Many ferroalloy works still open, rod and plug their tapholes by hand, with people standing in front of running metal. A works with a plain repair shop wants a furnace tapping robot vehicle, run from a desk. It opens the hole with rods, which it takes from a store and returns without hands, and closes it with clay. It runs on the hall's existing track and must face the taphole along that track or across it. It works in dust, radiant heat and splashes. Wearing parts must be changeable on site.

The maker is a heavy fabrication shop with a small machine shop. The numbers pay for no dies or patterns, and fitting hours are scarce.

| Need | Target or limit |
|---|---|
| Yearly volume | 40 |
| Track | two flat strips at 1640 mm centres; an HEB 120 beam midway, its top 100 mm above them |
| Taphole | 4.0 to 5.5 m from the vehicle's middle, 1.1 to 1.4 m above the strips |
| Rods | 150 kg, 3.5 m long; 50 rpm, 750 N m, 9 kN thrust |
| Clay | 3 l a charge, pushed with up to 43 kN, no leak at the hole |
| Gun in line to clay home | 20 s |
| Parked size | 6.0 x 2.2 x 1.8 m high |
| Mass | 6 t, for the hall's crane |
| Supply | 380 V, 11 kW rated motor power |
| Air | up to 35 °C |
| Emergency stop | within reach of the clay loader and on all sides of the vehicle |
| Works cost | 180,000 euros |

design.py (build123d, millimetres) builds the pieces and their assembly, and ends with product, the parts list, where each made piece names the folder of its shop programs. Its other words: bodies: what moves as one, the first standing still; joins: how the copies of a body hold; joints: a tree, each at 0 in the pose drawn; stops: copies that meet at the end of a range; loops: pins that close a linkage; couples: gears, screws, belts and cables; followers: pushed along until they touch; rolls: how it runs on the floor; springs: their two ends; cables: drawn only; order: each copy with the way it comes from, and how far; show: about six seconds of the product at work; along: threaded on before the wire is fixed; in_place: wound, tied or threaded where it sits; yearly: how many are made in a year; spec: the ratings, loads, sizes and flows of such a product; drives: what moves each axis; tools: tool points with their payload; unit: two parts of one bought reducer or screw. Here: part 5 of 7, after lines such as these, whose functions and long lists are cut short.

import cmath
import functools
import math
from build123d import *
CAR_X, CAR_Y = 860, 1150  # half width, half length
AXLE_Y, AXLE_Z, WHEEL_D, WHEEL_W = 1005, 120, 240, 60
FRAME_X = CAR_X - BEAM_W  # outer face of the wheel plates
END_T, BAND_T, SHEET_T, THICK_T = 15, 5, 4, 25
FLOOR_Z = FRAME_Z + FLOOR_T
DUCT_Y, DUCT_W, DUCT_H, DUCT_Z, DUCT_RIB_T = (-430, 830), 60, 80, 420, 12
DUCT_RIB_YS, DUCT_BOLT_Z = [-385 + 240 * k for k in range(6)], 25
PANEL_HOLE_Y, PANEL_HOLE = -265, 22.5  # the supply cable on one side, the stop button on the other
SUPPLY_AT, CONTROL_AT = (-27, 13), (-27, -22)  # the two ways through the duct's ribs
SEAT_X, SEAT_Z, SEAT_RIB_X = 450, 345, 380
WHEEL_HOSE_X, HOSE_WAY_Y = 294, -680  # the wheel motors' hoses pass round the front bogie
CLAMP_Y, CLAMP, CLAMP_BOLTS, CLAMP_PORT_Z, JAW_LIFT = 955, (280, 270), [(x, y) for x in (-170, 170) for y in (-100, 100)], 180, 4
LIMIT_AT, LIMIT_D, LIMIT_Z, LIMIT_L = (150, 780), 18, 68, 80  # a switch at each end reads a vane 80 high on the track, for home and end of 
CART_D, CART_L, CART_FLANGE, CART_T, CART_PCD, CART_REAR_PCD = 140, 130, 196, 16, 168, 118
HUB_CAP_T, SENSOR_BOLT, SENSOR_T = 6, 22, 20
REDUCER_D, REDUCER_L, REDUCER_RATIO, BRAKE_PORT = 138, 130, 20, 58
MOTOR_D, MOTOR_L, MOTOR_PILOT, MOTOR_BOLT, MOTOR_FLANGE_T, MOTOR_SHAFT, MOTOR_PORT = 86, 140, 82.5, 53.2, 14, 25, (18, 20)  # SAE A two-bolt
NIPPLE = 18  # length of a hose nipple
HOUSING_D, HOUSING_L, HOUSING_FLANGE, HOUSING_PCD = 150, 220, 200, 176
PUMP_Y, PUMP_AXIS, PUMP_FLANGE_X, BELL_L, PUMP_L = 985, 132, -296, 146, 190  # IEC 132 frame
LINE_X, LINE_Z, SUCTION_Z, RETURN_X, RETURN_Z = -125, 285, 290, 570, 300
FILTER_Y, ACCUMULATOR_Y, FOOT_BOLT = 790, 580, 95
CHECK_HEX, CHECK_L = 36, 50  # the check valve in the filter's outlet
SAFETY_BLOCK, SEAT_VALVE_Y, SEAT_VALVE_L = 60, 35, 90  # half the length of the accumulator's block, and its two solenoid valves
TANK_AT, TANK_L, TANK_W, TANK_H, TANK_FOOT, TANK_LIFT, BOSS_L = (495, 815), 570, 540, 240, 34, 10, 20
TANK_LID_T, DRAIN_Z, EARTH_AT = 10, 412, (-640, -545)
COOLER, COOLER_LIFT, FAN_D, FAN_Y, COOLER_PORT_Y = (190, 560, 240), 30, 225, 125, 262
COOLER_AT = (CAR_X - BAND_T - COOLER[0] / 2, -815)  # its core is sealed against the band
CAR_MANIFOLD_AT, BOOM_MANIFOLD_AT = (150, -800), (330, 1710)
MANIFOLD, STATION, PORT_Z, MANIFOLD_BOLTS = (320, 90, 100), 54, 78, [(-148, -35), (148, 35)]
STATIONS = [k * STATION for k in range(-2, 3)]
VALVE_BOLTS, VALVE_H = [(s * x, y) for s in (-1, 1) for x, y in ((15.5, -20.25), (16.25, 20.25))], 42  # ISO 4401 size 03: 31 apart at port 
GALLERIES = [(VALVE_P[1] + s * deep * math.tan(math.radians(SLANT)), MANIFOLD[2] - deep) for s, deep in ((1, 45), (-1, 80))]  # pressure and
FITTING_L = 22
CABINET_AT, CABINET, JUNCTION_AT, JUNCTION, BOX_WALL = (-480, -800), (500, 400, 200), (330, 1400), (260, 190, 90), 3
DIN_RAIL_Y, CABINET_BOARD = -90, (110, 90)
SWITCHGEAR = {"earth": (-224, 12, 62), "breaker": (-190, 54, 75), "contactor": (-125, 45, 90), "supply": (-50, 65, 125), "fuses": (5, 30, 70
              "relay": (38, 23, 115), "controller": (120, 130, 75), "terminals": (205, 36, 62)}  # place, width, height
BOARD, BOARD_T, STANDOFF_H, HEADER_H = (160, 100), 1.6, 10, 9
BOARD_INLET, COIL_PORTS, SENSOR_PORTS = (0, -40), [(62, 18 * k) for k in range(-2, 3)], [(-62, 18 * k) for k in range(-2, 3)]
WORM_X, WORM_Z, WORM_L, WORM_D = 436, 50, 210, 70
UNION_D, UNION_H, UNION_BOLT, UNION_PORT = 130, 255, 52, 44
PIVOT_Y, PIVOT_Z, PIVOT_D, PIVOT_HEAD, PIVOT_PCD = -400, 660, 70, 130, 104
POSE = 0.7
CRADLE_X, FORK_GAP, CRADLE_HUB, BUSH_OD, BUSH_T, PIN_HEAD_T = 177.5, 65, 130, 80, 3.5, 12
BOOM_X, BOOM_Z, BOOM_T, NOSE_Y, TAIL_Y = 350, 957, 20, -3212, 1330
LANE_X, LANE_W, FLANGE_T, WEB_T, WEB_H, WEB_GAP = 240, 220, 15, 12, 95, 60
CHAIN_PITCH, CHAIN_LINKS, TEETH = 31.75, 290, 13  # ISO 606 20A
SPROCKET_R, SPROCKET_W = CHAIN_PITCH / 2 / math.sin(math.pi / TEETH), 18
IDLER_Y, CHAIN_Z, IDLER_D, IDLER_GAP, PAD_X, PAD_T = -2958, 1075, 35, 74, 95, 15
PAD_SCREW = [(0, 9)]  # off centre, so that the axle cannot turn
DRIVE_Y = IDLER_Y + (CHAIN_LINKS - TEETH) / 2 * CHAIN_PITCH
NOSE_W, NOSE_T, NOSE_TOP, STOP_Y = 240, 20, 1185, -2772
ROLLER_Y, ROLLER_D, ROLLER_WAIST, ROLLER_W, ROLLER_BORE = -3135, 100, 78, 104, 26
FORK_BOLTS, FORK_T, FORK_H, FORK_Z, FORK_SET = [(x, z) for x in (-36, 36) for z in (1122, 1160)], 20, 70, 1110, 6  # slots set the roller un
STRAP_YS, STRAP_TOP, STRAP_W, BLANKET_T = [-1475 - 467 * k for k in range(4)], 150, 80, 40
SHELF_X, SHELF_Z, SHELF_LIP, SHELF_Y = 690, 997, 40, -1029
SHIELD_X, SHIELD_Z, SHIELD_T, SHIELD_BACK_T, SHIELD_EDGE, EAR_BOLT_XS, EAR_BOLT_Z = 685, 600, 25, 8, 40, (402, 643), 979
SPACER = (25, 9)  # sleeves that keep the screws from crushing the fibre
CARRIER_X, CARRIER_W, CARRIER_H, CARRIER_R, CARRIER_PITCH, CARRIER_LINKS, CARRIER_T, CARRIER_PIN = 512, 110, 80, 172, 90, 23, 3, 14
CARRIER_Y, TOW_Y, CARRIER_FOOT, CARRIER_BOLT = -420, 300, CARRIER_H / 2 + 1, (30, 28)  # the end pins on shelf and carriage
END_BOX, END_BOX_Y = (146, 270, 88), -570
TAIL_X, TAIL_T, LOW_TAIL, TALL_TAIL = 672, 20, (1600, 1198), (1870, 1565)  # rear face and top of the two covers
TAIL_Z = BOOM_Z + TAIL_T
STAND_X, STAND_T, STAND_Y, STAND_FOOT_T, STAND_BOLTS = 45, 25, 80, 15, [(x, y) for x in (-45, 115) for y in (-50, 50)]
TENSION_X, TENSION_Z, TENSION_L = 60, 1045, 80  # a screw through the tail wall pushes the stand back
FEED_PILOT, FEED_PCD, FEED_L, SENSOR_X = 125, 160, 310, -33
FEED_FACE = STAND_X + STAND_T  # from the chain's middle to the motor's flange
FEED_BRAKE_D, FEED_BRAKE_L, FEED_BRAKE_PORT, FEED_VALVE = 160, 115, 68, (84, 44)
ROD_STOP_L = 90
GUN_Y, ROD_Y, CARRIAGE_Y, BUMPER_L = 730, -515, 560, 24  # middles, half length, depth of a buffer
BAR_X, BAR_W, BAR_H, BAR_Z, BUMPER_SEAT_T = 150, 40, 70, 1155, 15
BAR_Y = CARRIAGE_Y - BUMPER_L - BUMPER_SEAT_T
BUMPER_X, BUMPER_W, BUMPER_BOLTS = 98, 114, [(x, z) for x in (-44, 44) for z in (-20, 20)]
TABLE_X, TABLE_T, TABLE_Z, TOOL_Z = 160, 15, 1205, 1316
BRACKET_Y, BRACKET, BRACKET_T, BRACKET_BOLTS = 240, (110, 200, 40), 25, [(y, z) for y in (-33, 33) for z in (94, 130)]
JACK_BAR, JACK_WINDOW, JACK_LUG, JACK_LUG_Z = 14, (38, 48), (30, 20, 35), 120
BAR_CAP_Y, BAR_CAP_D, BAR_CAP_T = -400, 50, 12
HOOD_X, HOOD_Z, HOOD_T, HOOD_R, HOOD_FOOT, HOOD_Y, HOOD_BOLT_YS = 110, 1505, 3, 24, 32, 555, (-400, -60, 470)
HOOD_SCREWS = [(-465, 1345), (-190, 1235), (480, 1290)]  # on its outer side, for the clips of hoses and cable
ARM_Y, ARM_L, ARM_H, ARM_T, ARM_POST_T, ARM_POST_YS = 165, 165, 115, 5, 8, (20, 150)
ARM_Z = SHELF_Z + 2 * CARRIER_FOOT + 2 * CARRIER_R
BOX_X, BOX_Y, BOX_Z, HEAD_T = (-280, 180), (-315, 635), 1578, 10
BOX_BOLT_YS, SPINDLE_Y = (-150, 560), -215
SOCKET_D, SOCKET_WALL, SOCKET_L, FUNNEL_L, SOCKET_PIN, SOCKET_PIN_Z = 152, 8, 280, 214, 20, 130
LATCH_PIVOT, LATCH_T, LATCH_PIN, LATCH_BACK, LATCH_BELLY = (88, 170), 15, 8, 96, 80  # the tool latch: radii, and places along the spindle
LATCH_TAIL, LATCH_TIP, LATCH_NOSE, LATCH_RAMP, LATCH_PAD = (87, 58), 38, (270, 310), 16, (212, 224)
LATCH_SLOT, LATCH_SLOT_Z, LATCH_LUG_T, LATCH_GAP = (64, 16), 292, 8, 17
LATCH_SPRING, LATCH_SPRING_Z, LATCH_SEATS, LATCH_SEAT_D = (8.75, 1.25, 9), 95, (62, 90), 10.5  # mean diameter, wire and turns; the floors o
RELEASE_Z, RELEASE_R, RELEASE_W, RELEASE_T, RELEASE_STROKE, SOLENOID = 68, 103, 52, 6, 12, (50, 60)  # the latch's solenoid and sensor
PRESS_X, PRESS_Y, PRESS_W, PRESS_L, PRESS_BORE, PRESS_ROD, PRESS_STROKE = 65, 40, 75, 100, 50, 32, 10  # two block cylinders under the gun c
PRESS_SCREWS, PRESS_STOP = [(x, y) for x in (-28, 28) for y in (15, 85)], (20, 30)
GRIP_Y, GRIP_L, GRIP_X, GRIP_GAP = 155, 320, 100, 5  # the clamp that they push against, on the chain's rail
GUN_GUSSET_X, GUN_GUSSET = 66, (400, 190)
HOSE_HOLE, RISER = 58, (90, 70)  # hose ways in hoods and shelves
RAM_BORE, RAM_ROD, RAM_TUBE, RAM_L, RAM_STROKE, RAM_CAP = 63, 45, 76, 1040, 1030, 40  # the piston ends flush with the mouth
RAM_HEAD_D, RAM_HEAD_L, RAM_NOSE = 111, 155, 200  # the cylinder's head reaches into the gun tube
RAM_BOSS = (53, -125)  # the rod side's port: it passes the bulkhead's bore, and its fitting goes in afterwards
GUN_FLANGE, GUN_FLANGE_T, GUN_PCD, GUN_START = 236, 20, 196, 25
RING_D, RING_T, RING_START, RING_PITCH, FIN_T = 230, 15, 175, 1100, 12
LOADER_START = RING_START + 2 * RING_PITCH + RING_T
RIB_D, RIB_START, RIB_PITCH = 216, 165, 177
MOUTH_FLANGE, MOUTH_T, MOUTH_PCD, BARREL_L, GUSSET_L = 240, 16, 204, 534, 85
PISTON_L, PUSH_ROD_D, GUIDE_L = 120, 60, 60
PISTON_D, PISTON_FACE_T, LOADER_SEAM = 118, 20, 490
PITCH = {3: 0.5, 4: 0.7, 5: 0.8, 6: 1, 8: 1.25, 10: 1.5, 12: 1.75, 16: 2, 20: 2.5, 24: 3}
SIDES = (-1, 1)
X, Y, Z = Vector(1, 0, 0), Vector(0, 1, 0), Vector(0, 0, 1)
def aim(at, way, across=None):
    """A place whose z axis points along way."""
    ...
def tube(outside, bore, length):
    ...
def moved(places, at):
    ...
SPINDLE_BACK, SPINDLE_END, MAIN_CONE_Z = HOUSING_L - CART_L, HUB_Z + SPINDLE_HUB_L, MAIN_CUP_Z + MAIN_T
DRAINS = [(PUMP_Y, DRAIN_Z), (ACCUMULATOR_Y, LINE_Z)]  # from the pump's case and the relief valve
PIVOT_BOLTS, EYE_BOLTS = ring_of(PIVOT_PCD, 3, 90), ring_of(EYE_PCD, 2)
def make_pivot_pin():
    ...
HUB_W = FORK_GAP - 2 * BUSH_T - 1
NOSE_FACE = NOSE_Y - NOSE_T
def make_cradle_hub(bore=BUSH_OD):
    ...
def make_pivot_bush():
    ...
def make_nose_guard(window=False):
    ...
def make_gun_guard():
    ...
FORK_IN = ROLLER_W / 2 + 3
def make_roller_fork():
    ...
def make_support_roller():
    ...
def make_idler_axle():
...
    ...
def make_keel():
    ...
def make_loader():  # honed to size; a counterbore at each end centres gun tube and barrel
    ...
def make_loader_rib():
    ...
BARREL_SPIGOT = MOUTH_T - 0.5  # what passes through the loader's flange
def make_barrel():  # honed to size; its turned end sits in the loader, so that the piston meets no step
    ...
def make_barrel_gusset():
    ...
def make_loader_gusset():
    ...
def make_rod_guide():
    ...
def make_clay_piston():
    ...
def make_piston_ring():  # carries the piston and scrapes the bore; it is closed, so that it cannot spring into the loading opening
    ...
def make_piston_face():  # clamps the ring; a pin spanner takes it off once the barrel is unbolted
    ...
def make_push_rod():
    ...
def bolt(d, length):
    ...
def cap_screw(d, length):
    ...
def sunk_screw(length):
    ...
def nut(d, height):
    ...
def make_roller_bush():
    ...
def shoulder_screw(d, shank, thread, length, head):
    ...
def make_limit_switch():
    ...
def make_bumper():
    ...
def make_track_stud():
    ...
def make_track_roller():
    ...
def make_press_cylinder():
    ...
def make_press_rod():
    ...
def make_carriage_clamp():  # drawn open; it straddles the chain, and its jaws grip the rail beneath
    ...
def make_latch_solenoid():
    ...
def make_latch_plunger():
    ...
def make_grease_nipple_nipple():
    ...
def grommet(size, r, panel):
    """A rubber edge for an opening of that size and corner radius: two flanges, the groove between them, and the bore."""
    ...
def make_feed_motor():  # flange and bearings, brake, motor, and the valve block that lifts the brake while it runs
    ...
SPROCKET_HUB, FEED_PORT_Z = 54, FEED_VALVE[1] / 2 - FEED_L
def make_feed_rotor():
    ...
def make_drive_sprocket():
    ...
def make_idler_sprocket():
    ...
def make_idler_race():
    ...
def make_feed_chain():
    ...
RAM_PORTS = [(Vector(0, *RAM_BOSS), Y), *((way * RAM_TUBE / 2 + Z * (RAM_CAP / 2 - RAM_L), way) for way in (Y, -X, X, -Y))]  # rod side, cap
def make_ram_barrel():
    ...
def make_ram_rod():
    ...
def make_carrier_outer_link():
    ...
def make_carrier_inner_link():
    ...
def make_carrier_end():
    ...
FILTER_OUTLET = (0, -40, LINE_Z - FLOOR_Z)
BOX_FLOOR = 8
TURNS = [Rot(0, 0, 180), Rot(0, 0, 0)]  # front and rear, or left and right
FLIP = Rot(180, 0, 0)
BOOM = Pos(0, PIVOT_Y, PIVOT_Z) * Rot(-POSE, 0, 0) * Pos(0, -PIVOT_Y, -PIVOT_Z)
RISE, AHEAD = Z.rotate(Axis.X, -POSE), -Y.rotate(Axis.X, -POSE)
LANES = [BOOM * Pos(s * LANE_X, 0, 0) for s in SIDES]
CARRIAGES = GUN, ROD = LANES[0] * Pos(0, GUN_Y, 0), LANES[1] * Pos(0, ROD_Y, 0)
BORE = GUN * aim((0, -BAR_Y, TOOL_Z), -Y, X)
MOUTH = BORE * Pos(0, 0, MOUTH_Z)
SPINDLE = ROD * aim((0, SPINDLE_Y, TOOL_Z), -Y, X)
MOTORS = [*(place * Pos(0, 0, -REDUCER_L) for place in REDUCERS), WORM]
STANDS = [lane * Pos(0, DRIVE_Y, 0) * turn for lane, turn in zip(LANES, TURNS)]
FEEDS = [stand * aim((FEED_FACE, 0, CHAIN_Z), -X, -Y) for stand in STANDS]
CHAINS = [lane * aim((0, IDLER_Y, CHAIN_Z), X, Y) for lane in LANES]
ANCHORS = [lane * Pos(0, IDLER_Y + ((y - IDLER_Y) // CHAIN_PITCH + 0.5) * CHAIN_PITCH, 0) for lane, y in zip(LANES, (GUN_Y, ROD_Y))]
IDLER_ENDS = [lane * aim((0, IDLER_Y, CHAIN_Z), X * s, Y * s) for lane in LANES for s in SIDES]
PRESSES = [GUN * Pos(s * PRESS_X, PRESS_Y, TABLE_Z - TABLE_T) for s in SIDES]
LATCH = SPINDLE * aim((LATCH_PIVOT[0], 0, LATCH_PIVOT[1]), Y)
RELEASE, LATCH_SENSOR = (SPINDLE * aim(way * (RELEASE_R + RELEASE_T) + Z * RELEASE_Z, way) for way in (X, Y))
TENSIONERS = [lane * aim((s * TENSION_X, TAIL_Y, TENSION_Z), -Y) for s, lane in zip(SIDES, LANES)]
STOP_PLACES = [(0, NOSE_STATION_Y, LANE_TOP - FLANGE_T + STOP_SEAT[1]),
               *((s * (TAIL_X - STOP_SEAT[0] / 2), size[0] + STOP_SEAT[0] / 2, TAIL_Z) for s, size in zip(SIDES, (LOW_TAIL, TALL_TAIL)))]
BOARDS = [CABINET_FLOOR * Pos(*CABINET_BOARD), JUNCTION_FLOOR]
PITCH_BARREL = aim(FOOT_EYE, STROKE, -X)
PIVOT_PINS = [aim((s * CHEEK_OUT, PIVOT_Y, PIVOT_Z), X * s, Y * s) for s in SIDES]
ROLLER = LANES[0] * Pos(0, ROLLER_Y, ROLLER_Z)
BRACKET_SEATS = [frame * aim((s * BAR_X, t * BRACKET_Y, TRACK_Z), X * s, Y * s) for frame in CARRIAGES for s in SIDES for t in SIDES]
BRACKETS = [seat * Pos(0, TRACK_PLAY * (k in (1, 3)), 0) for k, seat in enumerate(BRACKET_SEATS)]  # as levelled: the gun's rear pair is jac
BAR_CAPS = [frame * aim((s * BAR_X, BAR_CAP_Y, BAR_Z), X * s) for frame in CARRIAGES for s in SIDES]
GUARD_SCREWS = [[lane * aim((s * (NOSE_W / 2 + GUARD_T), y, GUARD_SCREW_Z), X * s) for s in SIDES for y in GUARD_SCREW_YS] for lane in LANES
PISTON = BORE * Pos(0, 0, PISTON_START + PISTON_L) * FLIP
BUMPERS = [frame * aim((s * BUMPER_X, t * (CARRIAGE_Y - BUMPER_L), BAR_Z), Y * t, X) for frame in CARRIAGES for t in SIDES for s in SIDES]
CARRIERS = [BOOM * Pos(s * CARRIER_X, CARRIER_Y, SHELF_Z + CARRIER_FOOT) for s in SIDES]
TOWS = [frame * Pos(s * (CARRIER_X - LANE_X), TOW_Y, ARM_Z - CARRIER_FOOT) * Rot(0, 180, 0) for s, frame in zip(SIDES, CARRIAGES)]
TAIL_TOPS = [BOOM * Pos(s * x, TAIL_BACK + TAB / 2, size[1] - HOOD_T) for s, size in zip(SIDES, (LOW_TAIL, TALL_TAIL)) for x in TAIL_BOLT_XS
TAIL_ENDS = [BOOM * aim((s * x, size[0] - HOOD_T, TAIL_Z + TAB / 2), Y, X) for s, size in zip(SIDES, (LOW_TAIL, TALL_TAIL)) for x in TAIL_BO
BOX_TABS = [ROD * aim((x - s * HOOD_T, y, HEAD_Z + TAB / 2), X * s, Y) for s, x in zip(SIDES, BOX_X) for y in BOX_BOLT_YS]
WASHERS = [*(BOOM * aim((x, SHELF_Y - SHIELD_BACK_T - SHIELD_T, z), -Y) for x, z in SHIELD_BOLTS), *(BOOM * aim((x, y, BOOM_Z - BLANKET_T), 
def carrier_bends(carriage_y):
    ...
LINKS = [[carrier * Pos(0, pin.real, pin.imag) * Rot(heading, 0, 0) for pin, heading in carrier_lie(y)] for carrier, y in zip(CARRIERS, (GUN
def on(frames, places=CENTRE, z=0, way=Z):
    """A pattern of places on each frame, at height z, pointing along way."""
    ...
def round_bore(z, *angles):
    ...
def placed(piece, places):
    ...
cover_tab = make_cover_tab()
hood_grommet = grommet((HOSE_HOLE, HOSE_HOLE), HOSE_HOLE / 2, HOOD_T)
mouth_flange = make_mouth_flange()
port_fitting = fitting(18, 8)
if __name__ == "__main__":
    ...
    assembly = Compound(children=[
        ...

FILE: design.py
        *placed(make_cradle_hub(), [BOOM * aim((s * CRADLE_X, PIVOT_Y, PIVOT_Z), X * s) for s in SIDES]),  # Cradle hub
        *placed(make_pivot_bush(), [BOOM * aim((s * CRADLE_X + t * HUB_W / 2, PIVOT_Y, PIVOT_Z), X * t) for s in SIDES for t in SIDES]),  # Pivot bush
        *placed(make_pivot_pin(), PIVOT_PINS),  # Pivot pin
        *placed(make_grease_nipple_nipple(), on(PIVOT_PINS, z=PIN_HEAD_T)),  # Grease nipple
        *placed(bolt(10, 30), on(PIVOT_PINS, PIVOT_BOLTS, PIN_HEAD_T)),  # Pivot pin bolt
        *placed(make_idler_sprocket(), CHAINS),  # Idler sprocket
        *placed(make_idler_race(), CHAINS),  # Idler race
        *placed(make_idler_axle(), CHAINS),  # Idler axle
        *placed(make_idler_sleeve(), on(IDLER_ENDS, z=WEB_GAP / 2 + WEB_T)),  # Idler sleeve
        *placed(make_idler_pad(), on(IDLER_ENDS, z=PAD_X)),  # Idler pad
        *placed(cap_screw(10, 30), on(IDLER_ENDS, PAD_SCREW, PAD_X + PAD_T)),  # Idler screw
        ROLLER * make_roller_fork(),  # Roller fork-1
        ROLLER * aim((0, 0, 0), X) * make_support_roller(),  # Support roller-1
        *placed(make_roller_bush(), [ROLLER * aim((s * ROLLER_W / 2, 0, 0), X * s) for s in SIDES]),  # Roller bush
        ROLLER * aim((-FORK_IN - FORK_T, 0, 0), -X) * shoulder_screw(20, 2 * FORK_IN + FORK_T, 16, 22, 14),  # Roller pin-1
        *placed(tube(24, 13, 2.5), on(LANES[0], [(x, NOSE_FACE, z) for x, z in FORK_BOLTS], way=-Y)),  # Fork washer
        *placed(bolt(12, 40), on(LANES[0], [(x, NOSE_FACE - 2.5, z) for x, z in FORK_BOLTS], way=-Y)),  # Fork bolt
        *placed(make_stand_foot(), on(STANDS, z=TAIL_Z)),  # Stand foot
        *placed(make_stand_upright(), on(STANDS, [(STAND_X, 0)], CHAIN_Z)),  # Stand upright
        *placed(tube(30, 17, 3), on(STANDS, STAND_BOLTS, BOOM_Z, -Z)),  # Stand washer
        *placed(bolt(16, 40), on(STANDS, STAND_BOLTS, BOOM_Z - 3, -Z)),  # Stand bolt
        *placed(bolt(12, TENSION_L), on(TENSIONERS, z=TAIL_Y + TENSION_L + STAND_Y - DRIVE_Y)),  # Tension screw
        *placed(nut(12, 6), TENSIONERS),  # Tension nut
        *placed(make_feed_motor(), FEEDS),  # Feed motor
        *placed(make_feed_rotor(), FEEDS),  # Feed rotor
        *placed(cap_screw(12, 45), on(FEEDS, FEED_BOLTS, STAND_T)),  # Feed motor screw
        *placed(make_drive_sprocket(), on(FEEDS, z=FEED_FACE)),  # Drive sprocket
        *placed(make_shaft_washer(), [*on(FEEDS, z=FEED_FACE + SPROCKET_W / 2), *on(BRACKETS, z=BRACKET_T)]),  # Shaft washer
        *placed(make_sensor_bracket(), on(STANDS, [(SENSOR_X, 0)], CHAIN_Z)),  # Sensor bracket
        *placed(cap_screw(8, 16), on(STANDS, BRACKET_FOOT, FOOT_Z + BAND_T)),  # Sensor bracket screw
        *placed(make_feed_chain(), CHAINS),  # Feed chain
        GUN * Pos(0, 0, TABLE_Z) * make_gun_table(),  # Gun table-1
        ROD * Pos(0, 0, TABLE_Z) * make_carriage_table(),  # Carriage table-1
        *placed(make_press_stop(), on(PRESSES, [(0, -PRESS_STOP[0] / 2)], -PRESS_STOP[1] / 2)),  # Press stop
        *placed(make_press_cylinder(), PRESSES),  # Press cylinder
        *placed(make_press_rod(), PRESSES),  # Press rod
        *placed(cap_screw(10, 30), on(PRESSES, PRESS_SCREWS, TABLE_T)),  # Press screw
        GUN * Pos(0, GRIP_Y, 0) * make_carriage_clamp(),  # Carriage clamp-1
        *placed(make_carriage_bar(), on(list(CARRIAGES), [(s * (BAR_X - BAR_W / 2), 0) for s in SIDES], BAR_Z)),  # Carriage bar
        *placed(make_bumper_seat(), BUMPERS),  # Bumper seat
        *placed(make_chain_anchor(), ANCHORS),  # Chain anchor
        BORE * make_gun_bulkhead(),  # Gun bulkhead-1
        *placed(make_gun_gusset(), on(GUN, [(s * GUN_GUSSET_X, THICK_T - BAR_Y) for s in SIDES], TABLE_Z)),  # Gun gusset
        ROD * Pos(0, 0, TABLE_Z) * make_head_plate(),  # Head plate-1
        SPINDLE * make_spindle_stand(),  # Spindle stand-1
        *placed(make_spindle_gusset(), on(ROD, [(s * 108, SPINDLE_Y + THICK_T) for s in SIDES], HEAD_Z)),  # Spindle gusset
        *placed(cover_tab, BOX_TABS),  # Cover tab
        *placed(make_bumper(), BUMPERS),  # Bumper
        *placed(cap_screw(8, 20), on(BUMPERS, BUMPER_BOLTS, 6)),  # Bumper screw
        *placed(make_roller_bracket(), BRACKETS),  # Roller bracket
        *placed(make_track_stud(), BRACKETS),  # Track stud
        *placed(make_track_roller(), BRACKETS),  # Track roller
        *placed(bolt(12, 25), on(BRACKETS, z=BRACKET_T + 6)),  # Track bolt
        *placed(bolt(12, 55), on(BRACKET_SEATS, BRACKET_BOLTS, BRACKET_T)),  # Bracket bolt
        *placed(make_jack_lug(), on(BRACKET_SEATS, [(0, JACK_LUG_Z)])),  # Jack lug
        *placed(bolt(12, 55), on(BRACKETS, [(0, BRACKET_TOP)], BRACKET[2] / 2, Y)),  # Jack screw
        *placed(nut(12, 10.8), on(BRACKETS, [(0, WINDOW_TOP)], BRACKET[2] / 2, -Y)),  # Jack nut
        *placed(make_bar_cap(), BAR_CAPS),  # Bar cap
        *placed(bolt(12, 30), on(BAR_CAPS, z=BAR_CAP_T)),  # Bar cap bolt
        BORE * make_ram_barrel(),  # Ram barrel-1
        BORE * make_ram_rod(),  # Ram rod-1
        *placed(port_fitting, [BORE * aim(*port) for port in RAM_PORTS]),  # Port fitting
        BORE * Pos(0, 0, RAM_NOSE + GUIDE_L - 15) * make_push_rod(),  # Push rod-1
        BORE * Pos(0, 0, RAM_NOSE) * make_rod_guide(),  # Rod guide-1
        PISTON * make_clay_piston(),  # Clay piston-1
        PISTON * Pos(0, 0, PISTON_FACE_T) * make_piston_ring(),  # Piston ring-1
        PISTON * make_piston_face(),  # Piston face-1
        BORE * Pos(0, 0, GUN_START) * make_gun_tube(),  # Gun tube-1

        *placed(make_gun_ring(), on(BORE, [(0, 0, RING_START + k * RING_PITCH) for k in range(3)])),  # Gun ring
        BORE * Pos(0, 0, GUN_START) * make_gun_flange(),  # Gun flange-1
        *placed(make_short_fin(), round_bore(GUN_START + GUN_FLANGE_T, *range(0, 360, 45))),  # Short fin
        *placed(make_long_fin(), [place for k in range(2) for place in round_bore(RING_START + RING_T + k * RING_PITCH, *range(0, 360, 90))]),  # Long fin
        BORE * Pos(0, 0, LOADER_START) * make_loader(),  # Loader-1
        MOUTH * mouth_flange,  # Mouth flange-1
        round_bore(LOADER_START, 90)[0] * make_crest(),  # Crest-1
        round_bore(LOADER_START, 270)[0] * make_keel(),  # Keel-1
        *placed(make_loader_rib(), [BORE * Pos(0, 0, LOADER_START + RIB_START + k * RIB_PITCH) * Rot(0, a, 0) for k in range(3) for a in (0, 180)]),  # Loader rib
        *placed(make_loader_gusset(), [place * FLIP for place in round_bore(MOUTH_Z, 30, 150)]),  # Loader gusset
        *placed(bolt(16, 70), on(BORE, GUN_BOLTS, -THICK_T, -Z)),  # Gun bolt
        MOUTH * Pos(0, 0, MOUTH_T - BARREL_SPIGOT) * make_barrel(),  # Barrel-1
        MOUTH * Pos(0, 0, MOUTH_T) * mouth_flange,  # Mouth flange-2
        *placed(make_barrel_gusset(), round_bore(MOUTH_Z + 2 * MOUTH_T, *range(0, 360, 60))),  # Barrel gusset
        *placed(bolt(20, 55), on(MOUTH, MOUTH_BOLTS, 2 * MOUTH_T)),  # Barrel bolt
        *placed(nut(20, 18), on(MOUTH, MOUTH_BOLTS, -18)),  # Barrel nut
        GUN * make_gun_hood(),  # Gun hood-1
        GUN * Pos(0, HOOD_FRONT + 1 + HOOD_T / 2, 0) * make_gun_hood_front(),  # Gun hood front-1
        GUN * Pos(0, HOOD_Y - HOOD_T / 2, 0) * make_gun_hood_end(),  # Gun hood end-1
        GUN * aim((-HOOD_X, *ARM_HOLE), X) * hood_grommet,  # Hood grommet-1
        *placed(make_gun_arm_post(), [GUN * Pos(-GUN_ARM_X, ARM_Y + y, 0) * TURNS[0] for y in ARM_POST_YS]),  # Gun arm post
        GUN * Pos(-(GUN_ARM_X + ARM_END) / 2, ARM_Y, ARM_Z) * make_gun_arm(),  # Gun arm-1
        *placed(bolt(8, 16), on(GUN, HOOD_BOLTS, TABLE_Z + HOOD_T)),  # Gun hood bolt
        *placed(bolt(8, 16), on(GUN, [(-HOOD_X, y, z) for y, z in HOOD_SCREWS], way=-X)),  # Hood clip screw
        *placed(nut(8, 6.8), on(GUN, [(HOOD_T - HOOD_X, y, z) for y, z in HOOD_SCREWS], way=X)),  # Hood clip nut
        SPINDLE * make_socket_hub(),  # Socket hub-1
        SPINDLE * Pos(0, 0, SLEEVE_Z) * make_socket_sleeve(),  # Socket sleeve-1
        SPINDLE * Pos(0, 0, SLEEVE_Z + FUNNEL_Z) * make_socket_funnel(),  # Socket funnel-1
        SPINDLE * Pos(0, 0, SPINDLE_END) * make_socket_cap(),  # Socket cap-1
        SPINDLE * Pos(0, 0, SPRING_Z) * make_catch_spring(),  # Catch spring-1
        SPINDLE * Pos(0, 0, CATCH_Z) * make_catch_plunger(),  # Catch plunger-1
        SPINDLE * aim((-SOCKET_D / 2 + 1, 0, SLEEVE_Z + SOCKET_PIN_Z), X) * tube(SOCKET_PIN, SOCKET_PIN - 8, SOCKET_D - 2),  # Socket pin-1
        *placed(make_latch_lug(), on(SPINDLE, [(LATCH_PIVOT[0], s * (LATCH_GAP + LATCH_LUG_T) / 2) for s in SIDES], LATCH_PIVOT[1])),  # Latch lug
        SPINDLE * make_tool_latch(),  # Tool latch-1
        LATCH * Pos(0, 0, -16) * tube(LATCH_PIN, LATCH_PIN - 3, 32),  # Latch pin-1
        SPINDLE * aim((LATCH_SEATS[0], 0, LATCH_SPRING_Z), X) * make_latch_spring(),  # Latch spring-1
        SPINDLE * Pos(0, 0, RELEASE_Z) * make_release_bracket(),  # Release bracket-1
        *placed(cap_screw(8, 14), on(SPINDLE * Pos(0, 0, RELEASE_Z), RELEASE_SCREWS, way=Y)),  # Release screw
        RELEASE * make_latch_solenoid(),  # Latch solenoid-1
        RELEASE * make_latch_plunger(),  # Latch plunger-1
        LATCH_SENSOR * Pos(0, 0, -RELEASE_T) * make_limit_switch(),  # Latch sensor-1
        LATCH_SENSOR * nut(LIMIT_D, 4),  # Latch sensor nut-1
        ROD * make_rod_hood(),  # Rod hood-1
        ROD * Pos(0, BOX_Y[0] + HOOD_T / 2, 0) * make_rod_hood_front(),  # Rod hood front-1
        ROD * Pos(0, BOX_Y[1] - HOOD_T / 2, 0) * make_rod_hood_end(),  # Rod hood end-1
        ROD * aim((BOX_X[1], *ARM_HOLE), -X) * hood_grommet,  # Hood grommet-2
        *placed(make_rod_arm_post(), on(ROD, [(ROD_ARM_X, ARM_Y + y) for y in ARM_POST_YS])),  # Rod arm post
        ROD * Pos((ROD_ARM_X + ARM_END) / 2, ARM_Y, ARM_Z) * make_rod_arm(),  # Rod arm-1
        *placed(bolt(10, 20), on(BOX_TABS, z=HOOD_T)),  # Rod hood screw
        BOOM * make_left_shelf(),  # Left shelf-1
        BOOM * make_right_shelf(),  # Right shelf-1
        BOOM * make_left_shelf_end(),  # Left shelf end-1
        BOOM * make_right_shelf_end(),  # Right shelf end-1
        *placed(make_end_box(), on(BOOM, [(s * CARRIER_X, END_BOX_Y + HOOD_T) for s in SIDES], SHELF_Z)),  # End box
        *placed(make_end_box_wall(), on(BOOM, [(s * CARRIER_X, END_BOX_Y + HOOD_T / 2) for s in SIDES], SHELF_Z)),  # End box wall
        *placed(grommet(RISER, 15, SHEET_T), on(BOOM, [(s * CARRIER_X, RISER_Y) for s in SIDES], OUTRIGGER_Z)),  # Shelf grommet
        *placed(make_carrier_end(), CARRIERS + TOWS),  # Carrier end
        *placed(make_carrier_outer_link(), [link for chain in LINKS for link in chain[::2]]),  # Carrier outer link
        *placed(make_carrier_inner_link(), [link for chain in LINKS for link in chain[1::2]]),  # Carrier inner link
        *placed(bolt(8, 16), [*on(CARRIERS, CARRIER_BOLTS, -CARRIER_FOOT - SHEET_T, -Z), *on(TOWS, CARRIER_BOLTS, -CARRIER_FOOT - ARM_T, -Z)]),  # Carrier bolt
        *placed(bolt(8, 20), on([BOOM], [(s * x, y) for s in SIDES for x, y in SHELF_BOLTS], SHELF_Z)),  # Shelf bolt
        BOOM * Pos(0, SHELF_Y, 0) * make_shield_back(),  # Shield back-1
        *placed(make_shield_edge(), [BOOM * Pos(s * (SHELF_X + 1 + SHIELD_BACK_T / 2), SHELF_Y + SHIELD_EDGE / 2 - 12, (SHELF_Z + SHIELD_Z) / 2) for s in SIDES]),  # Shield edge
        *placed(cap_screw(8, 20), on(BOOM, [(x, SHELF_Y - SHIELD_BACK_T, z) for x, z in EAR_BOLTS], way=-Y)),  # Ear screw
        BOOM * Pos(0, SHELF_Y - SHIELD_BACK_T, 0) * make_heat_shield(),  # Heat shield-1
        BOOM * Pos(0, 0, BOOM_Z) * make_blanket(),  # Blanket-1
        *placed(tube(*SPACER, SHIELD_T), on(WASHERS[:6], z=-SHIELD_T)),  # Shield spacer
        *placed(tube(*SPACER, BLANKET_T), on(WASHERS[6:], z=-BLANKET_T)),  # Blanket spacer
        *placed(make_shield_washer(), WASHERS),  # Shield washer
        *placed(cap_screw(8, 35), on(WASHERS[:6], z=2)),  # Shield screw
        *placed(cap_screw(8, 55), on(WASHERS[6:], z=2)),  # Blanket screw
        LANES[0] * make_gun_guard(),  # Gun guard-1
        LANES[1] * make_nose_guard(),  # Nose guard-1
        *placed(sunk_screw(16), GUARD_SCREWS[0]),  # Guard screw
        *placed(cap_screw(6, 16), GUARD_SCREWS[1]),  # Guard cap screw
        BOOM * make_low_tail_cover(),  # Low tail cover-1
        BOOM * Pos(0, LOW_TAIL[0] - HOOD_T / 2, 0) * make_low_tail_end(),  # Low tail end-1
        BOOM * make_tall_tail_cover(),  # Tall tail cover-1
        BOOM * Pos(0, TALL_TAIL[0] - HOOD_T / 2, 0) * make_tall_tail_end(),  # Tall tail end-1
        *placed(bolt(10, 20), on(TAIL_TOPS + TAIL_ENDS, z=HOOD_T)),  # Tail cover screw
    ])


# ---- the product

S355, S235, C45, CR_MO = "structural steel S355", "mild steel S235", "steel C45", "alloy steel 42CrMo4"
ORANGE, GREY = "#f4560c paint", "#485c6c paint"
GUN_RANGE = [GUN_Y + CARRIAGE_Y - TAIL_Y, GUN_Y - CARRIAGE_Y - STOP_Y]
ROD_RANGE = [ROD_Y + CARRIAGE_Y - TAIL_Y + ROD_STOP_L, ROD_Y - CARRIAGE_Y - STOP_Y]
# Down is positive. The heat shield allows 7 straight ahead, 4 over the handles and all 18 across the car: the controller limits pitch by slew angle and feed.
PITCH_RANGE = [POSE - 3, POSE + 18]
WHEEL_NAMES = ["left front wheel", "right front wheel", "left rear wheel", "right rear wheel"]
FEED_YS = {"gun": GUN_Y, "rod": ROD_Y}
TURN_PER_MM = 360 / (TEETH * CHAIN_PITCH)
FEED_MOTOR = "hydraulic orbital wheel motor 400 cc, 790 N m at 14 MPa, 50 kN radial, with spring-applied multi-disc brake 3600 N m and load-holding valve"
STOP_STATION = "die-cast emergency stop station 68 x 68, IP66, latching 40 mm mushroom, two NC contacts 24 V 3 A"
PRESS_CYLINDER = "hydraulic block cylinder 50/32 x 10, single acting with spring return, 250 bar"
LATCH_SOLENOID = "push solenoid 24 V 2 A, 80 N over 12 mm, 25% duty, with return spring, nose M18 x 1"
LATCH_SWING = math.degrees(math.asin((LATCH_TAIL[0] - SOCKET_D / 2) / (LATCH_PIVOT[1] - LATCH_TAIL[1])))


def made(folder, material, finish):
    return {"folder": folder, "material": material, "finish": finish}


def bought(name, grams, finish, material="steel", **words):
    return {"bought": name, "grams": grams, "finish": finish, "material": material, **words}


def tapped(d, depth, way, *mouths, pitch=None, male=False):
    return [{"male": male, "d": d, "pitch": pitch or PITCH[d], "from": list(Vector(at)), "to": list(Vector(at) + way * depth)} for at in mouths]


def run(piece, first, last):
    return [f"{piece}-{k}" for k in range(first, last + 1)]


def joined(kind, host, *copies):
    return [[copy, host, kind] for copy in copies]


def put(way, travel, *copies):
    """A step of the order: straight in along way or, if way is a list, by those moves."""
    return {"put": list(copies), **({"path": [list(move) for move in way]} if isinstance(way, list) else {"from": list(way), "travel": travel})}


def built(name, way, travel, *steps):
    return [{"group": name, "steps": list(steps)}, put(way, travel, "@" + name)]


def bogie(end, way):
    """The steps that build the rail gear of one end, and slide it in."""
    pair, four = (2 * end - 1, 2 * end), (4 * end - 3, 4 * end)
    return built(f"bogie {end}", way, 610,
                 {"put": [f"Bogie plate-{end}"]},
                 *(put(-Z, 50, f"Follower stud-{k + 4}", f"Follower ring-{k + 4}") for k in pair),
                 put(Z, 30, *(f"Follower nut-{k + 4}" for k in pair)),
                 put(-Z, 50, *run("Hanger shim", *pair)),
                 *(step for k, s in zip(pair, SIDES) for step in built(
                     f"hold-down roller {k}", -Z, 100,
                     {"put": [f"Roller hanger-{k}"]},
                     put(X * -s, 50, f"Follower stud-{k}", f"Follower ring-{k}"),
                     put(X * s, 30, f"Follower nut-{k}"))),
                 put(Z, 50, *run("Hanger screw", *four)),
                 put(Z, 100, f"Rail clamp-{end}"),
                 put(Z, 50, *run("Clamp bolt", *four)),
                 put(-Z, 60, f"Travel sensor-{end}"),
                 put(-Z, 50, f"Travel sensor nut-{end}"))


def radial(angle):
    return X * math.cos(math.radians(angle)) + RISE * math.sin(math.radians(angle))


def spot(frame, *at):
    return list((frame * Pos(*at)).position)


def hinge(name, on_body, frame, z=0, moves=None, **words):
    return {"name": name, "type": "hinge", "on": on_body, "moves": moves or name, "at": spot(frame, 0, 0, z), "axis": list(frame.z_axis.direction), **words}


def slide(name, on_body, moves, at, way, travel):
    return {"name": name, "type": "slide", "on": on_body, "moves": moves, "at": list(at), "axis": list(way), "range": travel}


def played(*scenes):
    now, steps = {"gun feed": 0, "rod feed": 0}, []
    for goal, seconds in scenes:
        start = now
        count = max(1, *(math.ceil(abs(goal.get(feed, start[feed]) - start[feed]) / 100) for feed in ("gun feed", "rod feed")))
        for k in range(1, count + 1):
            now = {**start, **{joint: start.get(joint, 0) + (value - start.get(joint, 0)) * k / count for joint, value in goal.items()}}
            links = {f"{lane} link {n}": bend - drawn for lane, y in FEED_YS.items() for n,
                     (bend, drawn) in enumerate(zip(carrier_bends(y - now[f"{lane} feed"]), carrier_bends(y)), 1)}
            steps.append({"move": {**now, **links}, "seconds": seconds / count, "steady": count > 1})
    return steps


def cable(d, *legs, finish="black rubber"):
    """Each leg is a body, a frame and the corners of a run that is tied to it; between legs the cable hangs free."""
    through = []
    for body, frame, *at in legs:
        points = [(frame * Pos(*p)).position for p in at]
        ways = [(b - a).normalized() for a, b in zip(points, points[1:])] or [frame.y_axis.direction]
        run = [(points[0], ways[0])]
        for corner, before, after in zip(points[1:], ways, ways[1:]):
            back = BEND_RATIO * d * math.tan(math.radians(before.get_angle(after)) / 2)
            run += [(corner - before * back, before), (corner + after * back, after)]
        run.append((points[-1], ways[-1]))
        through += [[body, list(p), list(way)] for k, (p, way) in enumerate(run) if k == 0 or (p - run[k - 1][0]).length > 1]
    return {"d": d, "finish": finish, "through": through}


def wire(d, *legs):
    return cable(d, *legs, finish="dark grey rubber")


def car(*at):
    return "car", Pos(), *at


def boom(*at):
    return "boom", BOOM, *at


def past_pivot(x, start):
    """From the rotary union forward to the pitch axis, where the slack loop rises to the boom."""
    return "turret", Pos(), start, (start[0], 0, LOOP_Z), (x, -200, LOOP_Z), (x, LOOP_Y, LOOP_Z)


def towed(lane, across, under, *inside, low=None, rise=0):
    """Under the shelf at the height low, up into the drag chain, and on through the hood of the carriage, rise over the middle of its hose way."""
    side, low = SIDES[lane], low or UNDER_Z + rise
    x, name, y = side * (CARRIER_X + across), ("gun", "rod")[lane], ARM_HOLE[0] - max(-13, min(across, 13))
    tow, z, top = x - side * LANE_X, SHELF_Z + CARRIER_FOOT - rise, ARM_HOLE[1] + rise
    return [boom(*under, (x, TAIL_Y - 300, low), (x, RISER_Y + rise, low), (x, RISER_Y + rise, z), (x, CARRIER_Y, z)),
            *((f"{name} link {k}", link, (side * across, CARRIER_PITCH / 2, -rise)) for k, link in enumerate(LINKS[lane], 1)),
            (f"{name} carriage", CARRIAGES[lane], (tow, TOW_Y, top), (tow, y, top), *((u, y if v is None else v, w) for u, v, w in inside))]


def boom_port(station, side, z, reach=120):
    """Out of a fitting of the boom's valve bank, and down through the tail floor."""
    x, y, top = BOOM_MANIFOLD_AT[0] + STATIONS[station], BOOM_MANIFOLD_AT[1], TAIL_Z + PORT_Z
    return (x, y + side * PORT_TIP, top), (x, y + side * reach, top), (x, y + side * reach, z)


def car_port(station, side, y):
    x = CAR_MANIFOLD_AT[0] + STATIONS[station]
    return (x, CAR_MANIFOLD_AT[1] + side * PORT_TIP, FLOOR_Z + PORT_Z), (x, y, FLOOR_Z + PORT_Z)


def car_socket(at, z):
    x, y, top = (BOARDS[0] * Pos(*at, STANDOFF_H + BOARD_T + HEADER_H)).position
    return (x, y, top), (x, y, z)


def boom_socket(at, lane, z):
    """Off the board in the junction box, and down through its entry frame."""
    x, height, y = JUNCTION_AT[0] - at[0], JUNCTION_AT[1] + at[1], TAIL_BACK + BOX_FLOOR + STANDOFF_H + BOARD_T + HEADER_H
    return (x, y, height), (x, y + 17 + 6 * lane, height), (x, y + 17 + 6 * lane, z)


def terminal(device, side, reach, dx=0):
    x, y = CABINET_AT[0] + SWITCHGEAR[device][0] + dx, CABINET_AT[1] + DIN_RAIL_Y
    return (x, y + side * 45, TERMINAL_Z), (x, y + side * reach, TERMINAL_Z)


def front_socket(device, dy, z):
    x, y = CABINET_AT[0] + SWITCHGEAR[device][0], CABINET_AT[1] + DIN_RAIL_Y + dy
    return (-640, y, z), (x, y, z), (x, y, FLOOR_Z + BOX_FLOOR + SWITCHGEAR[device][2])


def top_terminal(device, dx, dy, z):
    x, y = CABINET_AT[0] + SWITCHGEAR[device][0] + dx, CABINET_AT[1] + DIN_RAIL_Y + dy
    return (x, y, FLOOR_Z + BOX_FLOOR + SWITCHGEAR[device][2]), (x, y, z)


def stop_entry(station, dx, z):
    x, y, base = STOP_PLACES[station]
    return (x + dx, y, base), (x + dx, y, z)


BEND_RATIO, LOOP_Y, LOOP_Z, DROP_Z, UNDER_Z, TERMINAL_Z = 3.3, -330, 760, 884, 935, 275  # the runs of hoses and cables
PORT_TIP, LINE_TIP, PLUG_Z = MANIFOLD[1] / 2 + FITTING_L, MANIFOLD[0] / 2 + FITTING_L, MANIFOLD[2] + VALVE_H + 24
CAR_P, CAR_T = ([(CAR_MANIFOLD_AT[0] + s * LINE_TIP, CAR_MANIFOLD_AT[1] + y, FLOOR_Z + z) for s in SIDES] for y, z in GALLERIES)
BOOM_P, BOOM_T_LINE = ((BOOM_MANIFOLD_AT[0] - LINE_TIP, BOOM_MANIFOLD_AT[1] + y, TAIL_Z + z) for y, z in GALLERIES)
WHEEL_TIP, CLAMP_X = FRAME_X - CART_L - REDUCER_L - MOTOR_L - NIPPLE, CAR_MANIFOLD_AT[0] + STATIONS[1]
WHEEL_PORT_Z, SLEW_PORT_Z, SLEW_TIP = AXLE_Z + MOTOR_PORT[1], SEAT_Z + WORM_Z - MOTOR_PORT[1], -WORM_L - MOTOR_L - NIPPLE
FEED_TIP_Z, ROLL_TIP = CHAIN_Z - FEED_VALVE[0] / 2 - NIPPLE, SPINDLE_Y + HOUSING_L + REDUCER_L + MOTOR_L + NIPPLE
WHEEL_SENSOR_X, FEED_SENSOR_X = FRAME_X - CART_L - HUB_CAP_T - SENSOR_T, LANE_X + SENSOR_X - BAND_T - SENSOR_T
CAP_TIP, CAP_Y, UNION_TOP = RAM_TUBE / 2 + FITTING_L, RAM_L - RAM_CAP / 2 - BAR_Y, SEAT_Z + UNION_H
RAM_ENDS = [(0, CAP_Y, TOOL_Z + CAP_TIP), (0, -BAR_Y - RAM_BOSS[1], TOOL_Z + RAM_BOSS[0] + FITTING_L)]
CLAMP_ENDS = [[(x, t * CLAMP_Y, CLAMP_PORT_Z) for x in (215, CLAMP[0] / 2 + NIPPLE)] for t in SIDES]
COOLER_FACE, LOCK_TIP_Z = COOLER_AT[0] - COOLER[0] / 2, TABLE_Z - TABLE_T + NIPPLE
FRONT_PORT_Y, REAR_PORT_Y = (s * MOTOR_PORT[0] - AXLE_Y for s in SIDES)
(SUPPLY_X, SUPPLY_Z), (CONTROL_X, CONTROL_Z) = moved([SUPPLY_AT, CONTROL_AT], (-CAR_X, DUCT_Z))

# Supply rails
#   380 V three-phase, 25 A: inlet on the side duct > breaker > contactor > pump motor, 11 kW, 22 A (cable 5 x 6 mm2, then 4 x 4 mm2)
#   earth: the earth cores of both cables land on the earth terminal, which bonds rail and cabinet and has its own bolt in the frame; the cores aren't drawn
#   24 V, 20 A, always on: power supply > terminal strip and its fuses > controller, both driver boards, encoders and sensors (2 A); cooler fans, on their own thermostat (8 A)
#   24 V switched: power supply > fuse block, 3 x 5 A > three 8 A contacts of the stop relay. Two > terminal strip > the coil rails of the driver boards, 4 A each at most;
#     the third > the controller's output group, 4 A at most: contactor coil, shut-off and dump valves (0.7 A each), latch solenoid (2 A, through the slip ring)
#   stop loop, two channels: the desk's button and the guard gates > control inlet > stop relay, in series with the button on the car and, through the slip ring,
#     the three stations on the boom, so that any of them, or a pulled plug, stops it
#   reset: after a stop or a loss of power the relay stays open until the desk's reset button, outside the gates, is pressed and let go; it has its own pair
#     in the control inlet, in series with the contactor's mirror contact. A reset starts nothing
#   pump start and stop: the desk's two buttons, on a pair of the inlet beside the Ethernet > controller > contactor coil. The controller drops the coil, and waits for a new start,
#     on a stop, on low oil, on oil over 70 C, on the motor's thermistors, and when shut-off or dump valve hasn't switched
#   both trailing cables belong to the track's festoon, which the rear lifting lug tows
#   oil, 45 l/min: tank > pump > filter > check valve > accumulator > shut-off valve > car valve bank > rotary union > boom valve bank; back by the cooler;
#     case drain, relief and dump to the tank. The dump valve opens whenever the pump stops.
#     The controller opens the valve of the hardest working axis wide and raises the pump's pressure only until that axis keeps its speed: 2 MPa at rest, 14 at a stalled
#     motor or cylinder, 15 to cover the lines' loss in full rodding. Rodding thus puts 4 to 6 kW into the oil, and the cooler takes out 9 at 40 K over the air.
#     The rail clamps need 10 MPa to lift, so the controller holds at least 11 from before the car starts until it stands
# Car board, ports J2 to J6 (two coils of 0.8 A each): left wheel motor, front rail clamp, rear rail clamp, slew motor, right wheel motor
# Boom board, fed through the slip ring, J2 to J6: pitch cylinder, clay ram, gun feed motor, roll motor, rod feed motor
# Sensor ports J7 to J11, 24 V and RS-485: both rear wheel encoders on the car; both feed encoders, pitch and ram transducers, roll encoder on the boom
# Controller inputs: slew encoder and latch sensor (by the slip ring), oil level and temperature, pump pressure, filter switch, thermistors (in the motor's cable), both travel sensors,
#   the position switches of shut-off and dump valve; further outputs: the pump's pressure solenoid (0.8 A), sounder
# With the switched rails off, the shut-off valve parts the accumulator from both valve banks and the dump valve empties it into the tank. The directional valves centre
#   and drain their ports, but for the ram's, which shuts them: spring brakes and rail clamps close, and counterbalance valves and the worm hold the boom.
# Hose ferrules, the elbows at tight corners, plugs, and the clips that tie each run down every 400 aren't drawn
CABLES = [
    # oil supply and return
    cable(32, car((TANK_AT[0] - TANK_L / 2 - BOSS_L - FITTING_L, PUMP_Y, SUCTION_Z), (PUMP_FLANGE_X + BELL_L + PUMP_L + NIPPLE, PUMP_Y, SUCTION_Z))),
    cable(20, car((LINE_X, PUMP_Y - 56 - NIPPLE, LINE_Z), (LINE_X, FILTER_Y + 40 + NIPPLE, LINE_Z))),
    cable(20, car((LINE_X, FILTER_Y + FILTER_OUTLET[1] - CHECK_L, LINE_Z), (LINE_X, ACCUMULATOR_Y + SAFETY_BLOCK + NIPPLE, LINE_Z))),
    cable(20, car((LINE_X, ACCUMULATOR_Y - SAFETY_BLOCK - NIPPLE, LINE_Z), (LINE_X, *CAR_P[0][1:]), CAR_P[0])),
    cable(19, car(CAR_P[1], (395, *CAR_P[1][1:]), (395, -545, LINE_Z), (20, -545, 250), (20, -400, 250), (20, -150, 236), (20, 0, 236), (20, 0, SEAT_Z - 40))),
    cable(19, car((-20, 0, SEAT_Z - 40), (-20, 0, 236), (-20, -150, 236), (-20, -400, 250), (-20, -600, 250), (-95, -680, 250), (-95, *CAR_T[0][1:]), CAR_T[0])),
    cable(20, car(CAR_T[1], (500, *CAR_T[1][1:]), *((x, COOLER_AT[1] - COOLER_PORT_Y, RETURN_Z) for x in (500, COOLER_FACE - NIPPLE)))),
    cable(20, car(*((x, COOLER_AT[1] + COOLER_PORT_Y, RETURN_Z) for x in (COOLER_FACE - NIPPLE, RETURN_X)), (RETURN_X, TANK_AT[1] - TANK_W / 2 - BOSS_L - FITTING_L, RETURN_Z))),
    cable(19, past_pivot(80, (UNION_PORT, 0, UNION_TOP + NIPPLE)), boom((80, LOOP_Y, 925), (80, 900, 925), (80, 1350, 800), (84, BOOM_P[1], 800), (84, *BOOM_P[1:]), BOOM_P)),
    cable(19, past_pivot(-90, (-UNION_PORT, 0, UNION_TOP + NIPPLE)), boom((-90, LOOP_Y, 925), (-90, 900, 925), (-90, 1300, 825), (84, 1560, 825), (84, BOOM_T_LINE[1], 825),
            (84, *BOOM_T_LINE[1:]), BOOM_T_LINE)),
    *(cable(14, car((x + NIPPLE, y, z), (TANK_AT[0] - TANK_L / 2 - BOSS_L - FITTING_L, y, z))) for x, (y, z) in zip((PUMP_FLANGE_X + BELL_L + PUMP_L, LINE_X + 40), DRAINS)),
    # wheel motors, rail clamps and the slew motor
    *(cable(14, car(*lead, *((s * WHEEL_HOSE_X, FRONT_PORT_Y, z) for z in (FLOOR_Z + PORT_Z, WHEEL_PORT_Z)), (s * WHEEL_TIP, FRONT_PORT_Y, WHEEL_PORT_Z)))
      for s, lead in ((-1, car_port(0, -1, FRONT_PORT_Y)), (1, [*car_port(4, -1, -895), (WHEEL_HOSE_X, -955, FLOOR_Z + PORT_Z)]))),
    *(cable(14, car(*car_port(k, 1, HOSE_WAY_Y), *via, *((s * x, REAR_PORT_Y, WHEEL_PORT_Z) for x in (WHEEL_HOSE_X, WHEEL_TIP))))
      for k, s, via in ((0, -1, [(x, HOSE_WAY_Y, 170) for x in (CLAMP_X - STATION, -330)] + [(-330, -760, 170), (-WHEEL_HOSE_X, -860, WHEEL_PORT_Z)]),
                        (4, 1, [(x, y, WHEEL_PORT_Z) for x, y in ((330, HOSE_WAY_Y), (330, -760), (WHEEL_HOSE_X, -860))]))),
    cable(8, car(*car_port(1, 1, HOSE_WAY_Y), *((x, y, CLAMP_PORT_Z) for x, y in ((CLAMP_X, HOSE_WAY_Y), (CLAMP_X, -740), (215, -860))), *CLAMP_ENDS[0])),
    cable(8, car(*car_port(2, 1, HOSE_WAY_Y), *((x, y, CLAMP_PORT_Z) for x, y in ((CLAMP_X + STATION, HOSE_WAY_Y), (CLAMP_X + STATION, 520), (215, 590))), *CLAMP_ENDS[1])),
    cable(14, car(*(start := car_port(3, -1, -930)), (*start[1][:2], 420), (WORM_X - MOTOR_PORT[0], -930, 420), (WORM_X - MOTOR_PORT[0], -700, SLEW_PORT_Z),
                  (WORM_X - MOTOR_PORT[0], SLEW_TIP, SLEW_PORT_Z))),
    cable(14, car(*(start := car_port(3, 1, -610)), (WORM_X + MOTOR_PORT[0], *start[1][1:]), (WORM_X + MOTOR_PORT[0], -490, SLEW_PORT_Z),
                  (WORM_X + MOTOR_PORT[0], SLEW_TIP, SLEW_PORT_Z))),
    # pitch cylinder (its loops hang from where their span hardly changes), feed motors, clay ram and roll motor
    cable(14, boom(*boom_port(0, -1, 900), (222, 1330, 900), (115, 1200, 900), (115, 300, 900), (40, -20, 900), (40, -20, 850)),
          ("pitch barrel", PITCH_BARREL, (-20, 88, 170), (-20, 88, 200 - NIPPLE))),
    cable(14, boom(*boom_port(0, 1, 905), (160, 1500, 905), (-115, 1200, 900), (-115, 300, 900), (-40, -20, 900), (-40, -20, 850)),
          ("pitch barrel", PITCH_BARREL, (20, 88, 170), (20, 88, 200 - NIPPLE))),
    *(cable(16, boom(*boom_port(k, t, z), *via, *((s * RISER_X, DRIVE_Y - s * t * 20, top) for top in (z, FEED_TIP_Z))))
      for k, s, t, z, via in ((2, -1, -1, 860, [(-440, 1590, 860)]), (2, -1, 1, 860, [(220, 1620, 860), (-455, 1620, 860)]), (4, 1, -1, 900, []), (4, 1, 1, 860, []))),
    *(cable(14, *towed(0, 25 * t, [*boom_port(1, t, DROP_Z), *((x, y, DROP_Z) for x, y in via)], (-55, None, ARM_HOLE[1]), (-55, None, 1478), (0, port[1], 1478), port))
      for t, port, via in ((-1, RAM_ENDS[0], [(276, 1240), (25 - CARRIER_X, 1240)]), (1, RAM_ENDS[1], [(252, 1660), (252, 1262), (-25 - CARRIER_X, 1262)]))),
    # the roll motor's hoses are DN12: at 38 l/min they lose 0.4 MPa
    *(cable(20, *towed(1, 20 * t, [*boom_port(3, t, DROP_Z, 133), *via, (CARRIER_X + 20 * t, 1300, DROP_Z)], *((-162 - 12 * t, y, ARM_HOLE[1]) for y in (None, 420 + 12 * t)),
                       *((t * MOTOR_PORT[0], y, TOOL_Z + MOTOR_PORT[1]) for y in (420 + 12 * t, ROLL_TIP)), low=DROP_Z + 15))
      for t, via in ((-1, []), (1, [(410, 1590, DROP_Z)]))),
    # the ram's own oil shuts the carriage clamp and fills the two press cylinders
    *(cable(8, ("gun carriage", GUN, (s * CAP_TIP, CAP_Y, TOOL_Z), (s * 90, CAP_Y, TOOL_Z), *((s * PRESS_X, PRESS_Y + PRESS_L / 2, z) for z in (TOOL_Z, LOCK_TIP_Z)))) for s in SIDES),
    cable(8, ("gun carriage", GUN, (0, CAP_Y, TOOL_Z - CAP_TIP), (0, CAP_Y, 1229.5), *((0, GRIP_Y + GRIP_L / 2, z) for z in (1229.5, LOCK_TIP_Z - GRIP_GAP)))),
    # from each motor's shuttle valve to its brake
    *(cable(6, (body, motor, (0, BRAKE_PORT, -NIPPLE), (0, BRAKE_PORT, -60), (70, BRAKE_PORT, -60), (70, 0, -60), (MOTOR_D / 2, 0, -60))) for body,
      motor in zip(("car", "car", "rod carriage"), MOTORS)),
    *(cable(6, ("boom", motor, (0, FEED_VALVE[0] / 2, FEED_PORT_Z), (0, FEED_BRAKE_PORT, FEED_PORT_Z), (0, FEED_BRAKE_PORT, -FEED_BRAKE_L - NIPPLE))) for motor in FEEDS),
    # 380 V
    wire(15, car((SUPPLY_X, DUCT_RIB_YS[-1], SUPPLY_Z), (SUPPLY_X, 60, SUPPLY_Z), (SUPPLY_X - 4, -145, SUPPLY_Z - 3), (9 - CAR_X - DUCT_W, -200, DUCT_Z),
                 (9 - CAR_X - DUCT_W, PANEL_HOLE_Y, DUCT_Z - 10), (-670, PANEL_HOLE_Y, DUCT_Z - 10),
                 (-670, -440, 340), (-670, -680, 340), *terminal("breaker", 1, 110)[::-1])),
    wire(14, car(*terminal("contactor", 1, 110), (-605, -680, 340), (-605, PUMP_Y - 145, 340), (PUMP_FLANGE_X - 250, PUMP_Y - 145, 340))),
    cable(6, car(*terminal("earth", 1, 190), (EARTH_AT[0], -660, 305), (EARTH_AT[0], -580, 305), (EARTH_AT[0], -580, FLOOR_Z + 4),
                 (EARTH_AT[0], EARTH_AT[1] - 8, FLOOR_Z + 4)), finish="#8fb520 plastic"),
    *(wire(d, car(*terminal(a, -1, reach, dx), *terminal(b, -1, reach, dy)[::-1])) for d, a, dx, b, dy, reach in
      ((6, "breaker", 10, "contactor", -10, 68), (6, "breaker", -10, "supply", -15, 80), (6, "supply", 10, "fuses", -5, 68), (4, "fuses", 2, "relay", -4, 62),
       (6, "supply", 0, "terminals", 10, 92), (6, "relay", 5, "terminals", 0, 80), (6, "controller", 30, "terminals", -10, 68))),
    # 24 V and signals on the car: first the mirror contact, the controller's switched supply, and its output to the contactor's coil
    *(wire(5, car(*top_terminal(a, da, dy, z), *top_terminal(b, db, dy, z)[::-1])) for a, da, b, db, dy, z in
      (("contactor", 0, "relay", 0, 0, 380), ("relay", 0, "controller", -40, 8, 380), ("controller", -30, "contactor", 0, 20, 395))),
    wire(7, car(*terminal("terminals", 1, 70, -10), *car_socket(BOARD_INLET, 295)[::-1])),
    *(wire(5, car(*(start := car_socket(at, 385)), (-150, start[1][1], 385), (-90, start[1][1], 435), (CAR_MANIFOLD_AT[0] + x, start[1][1], 435),
                  (CAR_MANIFOLD_AT[0] + x, CAR_MANIFOLD_AT[1], 435),
                  (CAR_MANIFOLD_AT[0] + x, CAR_MANIFOLD_AT[1], FLOOR_Z + PLUG_Z))) for at, x in zip(COIL_PORTS, STATIONS)),
    wire(5, car(*car_socket(SENSOR_PORTS[4], 295), (-440, -500, 295), (-440, 610, 295), (-440, 610, 170), (-560, AXLE_Y, AXLE_Z), (-WHEEL_SENSOR_X, AXLE_Y, AXLE_Z))),
    wire(5, car(*car_socket(SENSOR_PORTS[3], 305), (-425, -500, 305), (-425, 610, 305), (-425, 610, 170), (560, 610, 170), (560, AXLE_Y, AXLE_Z), (WHEEL_SENSOR_X, AXLE_Y, AXLE_Z))),
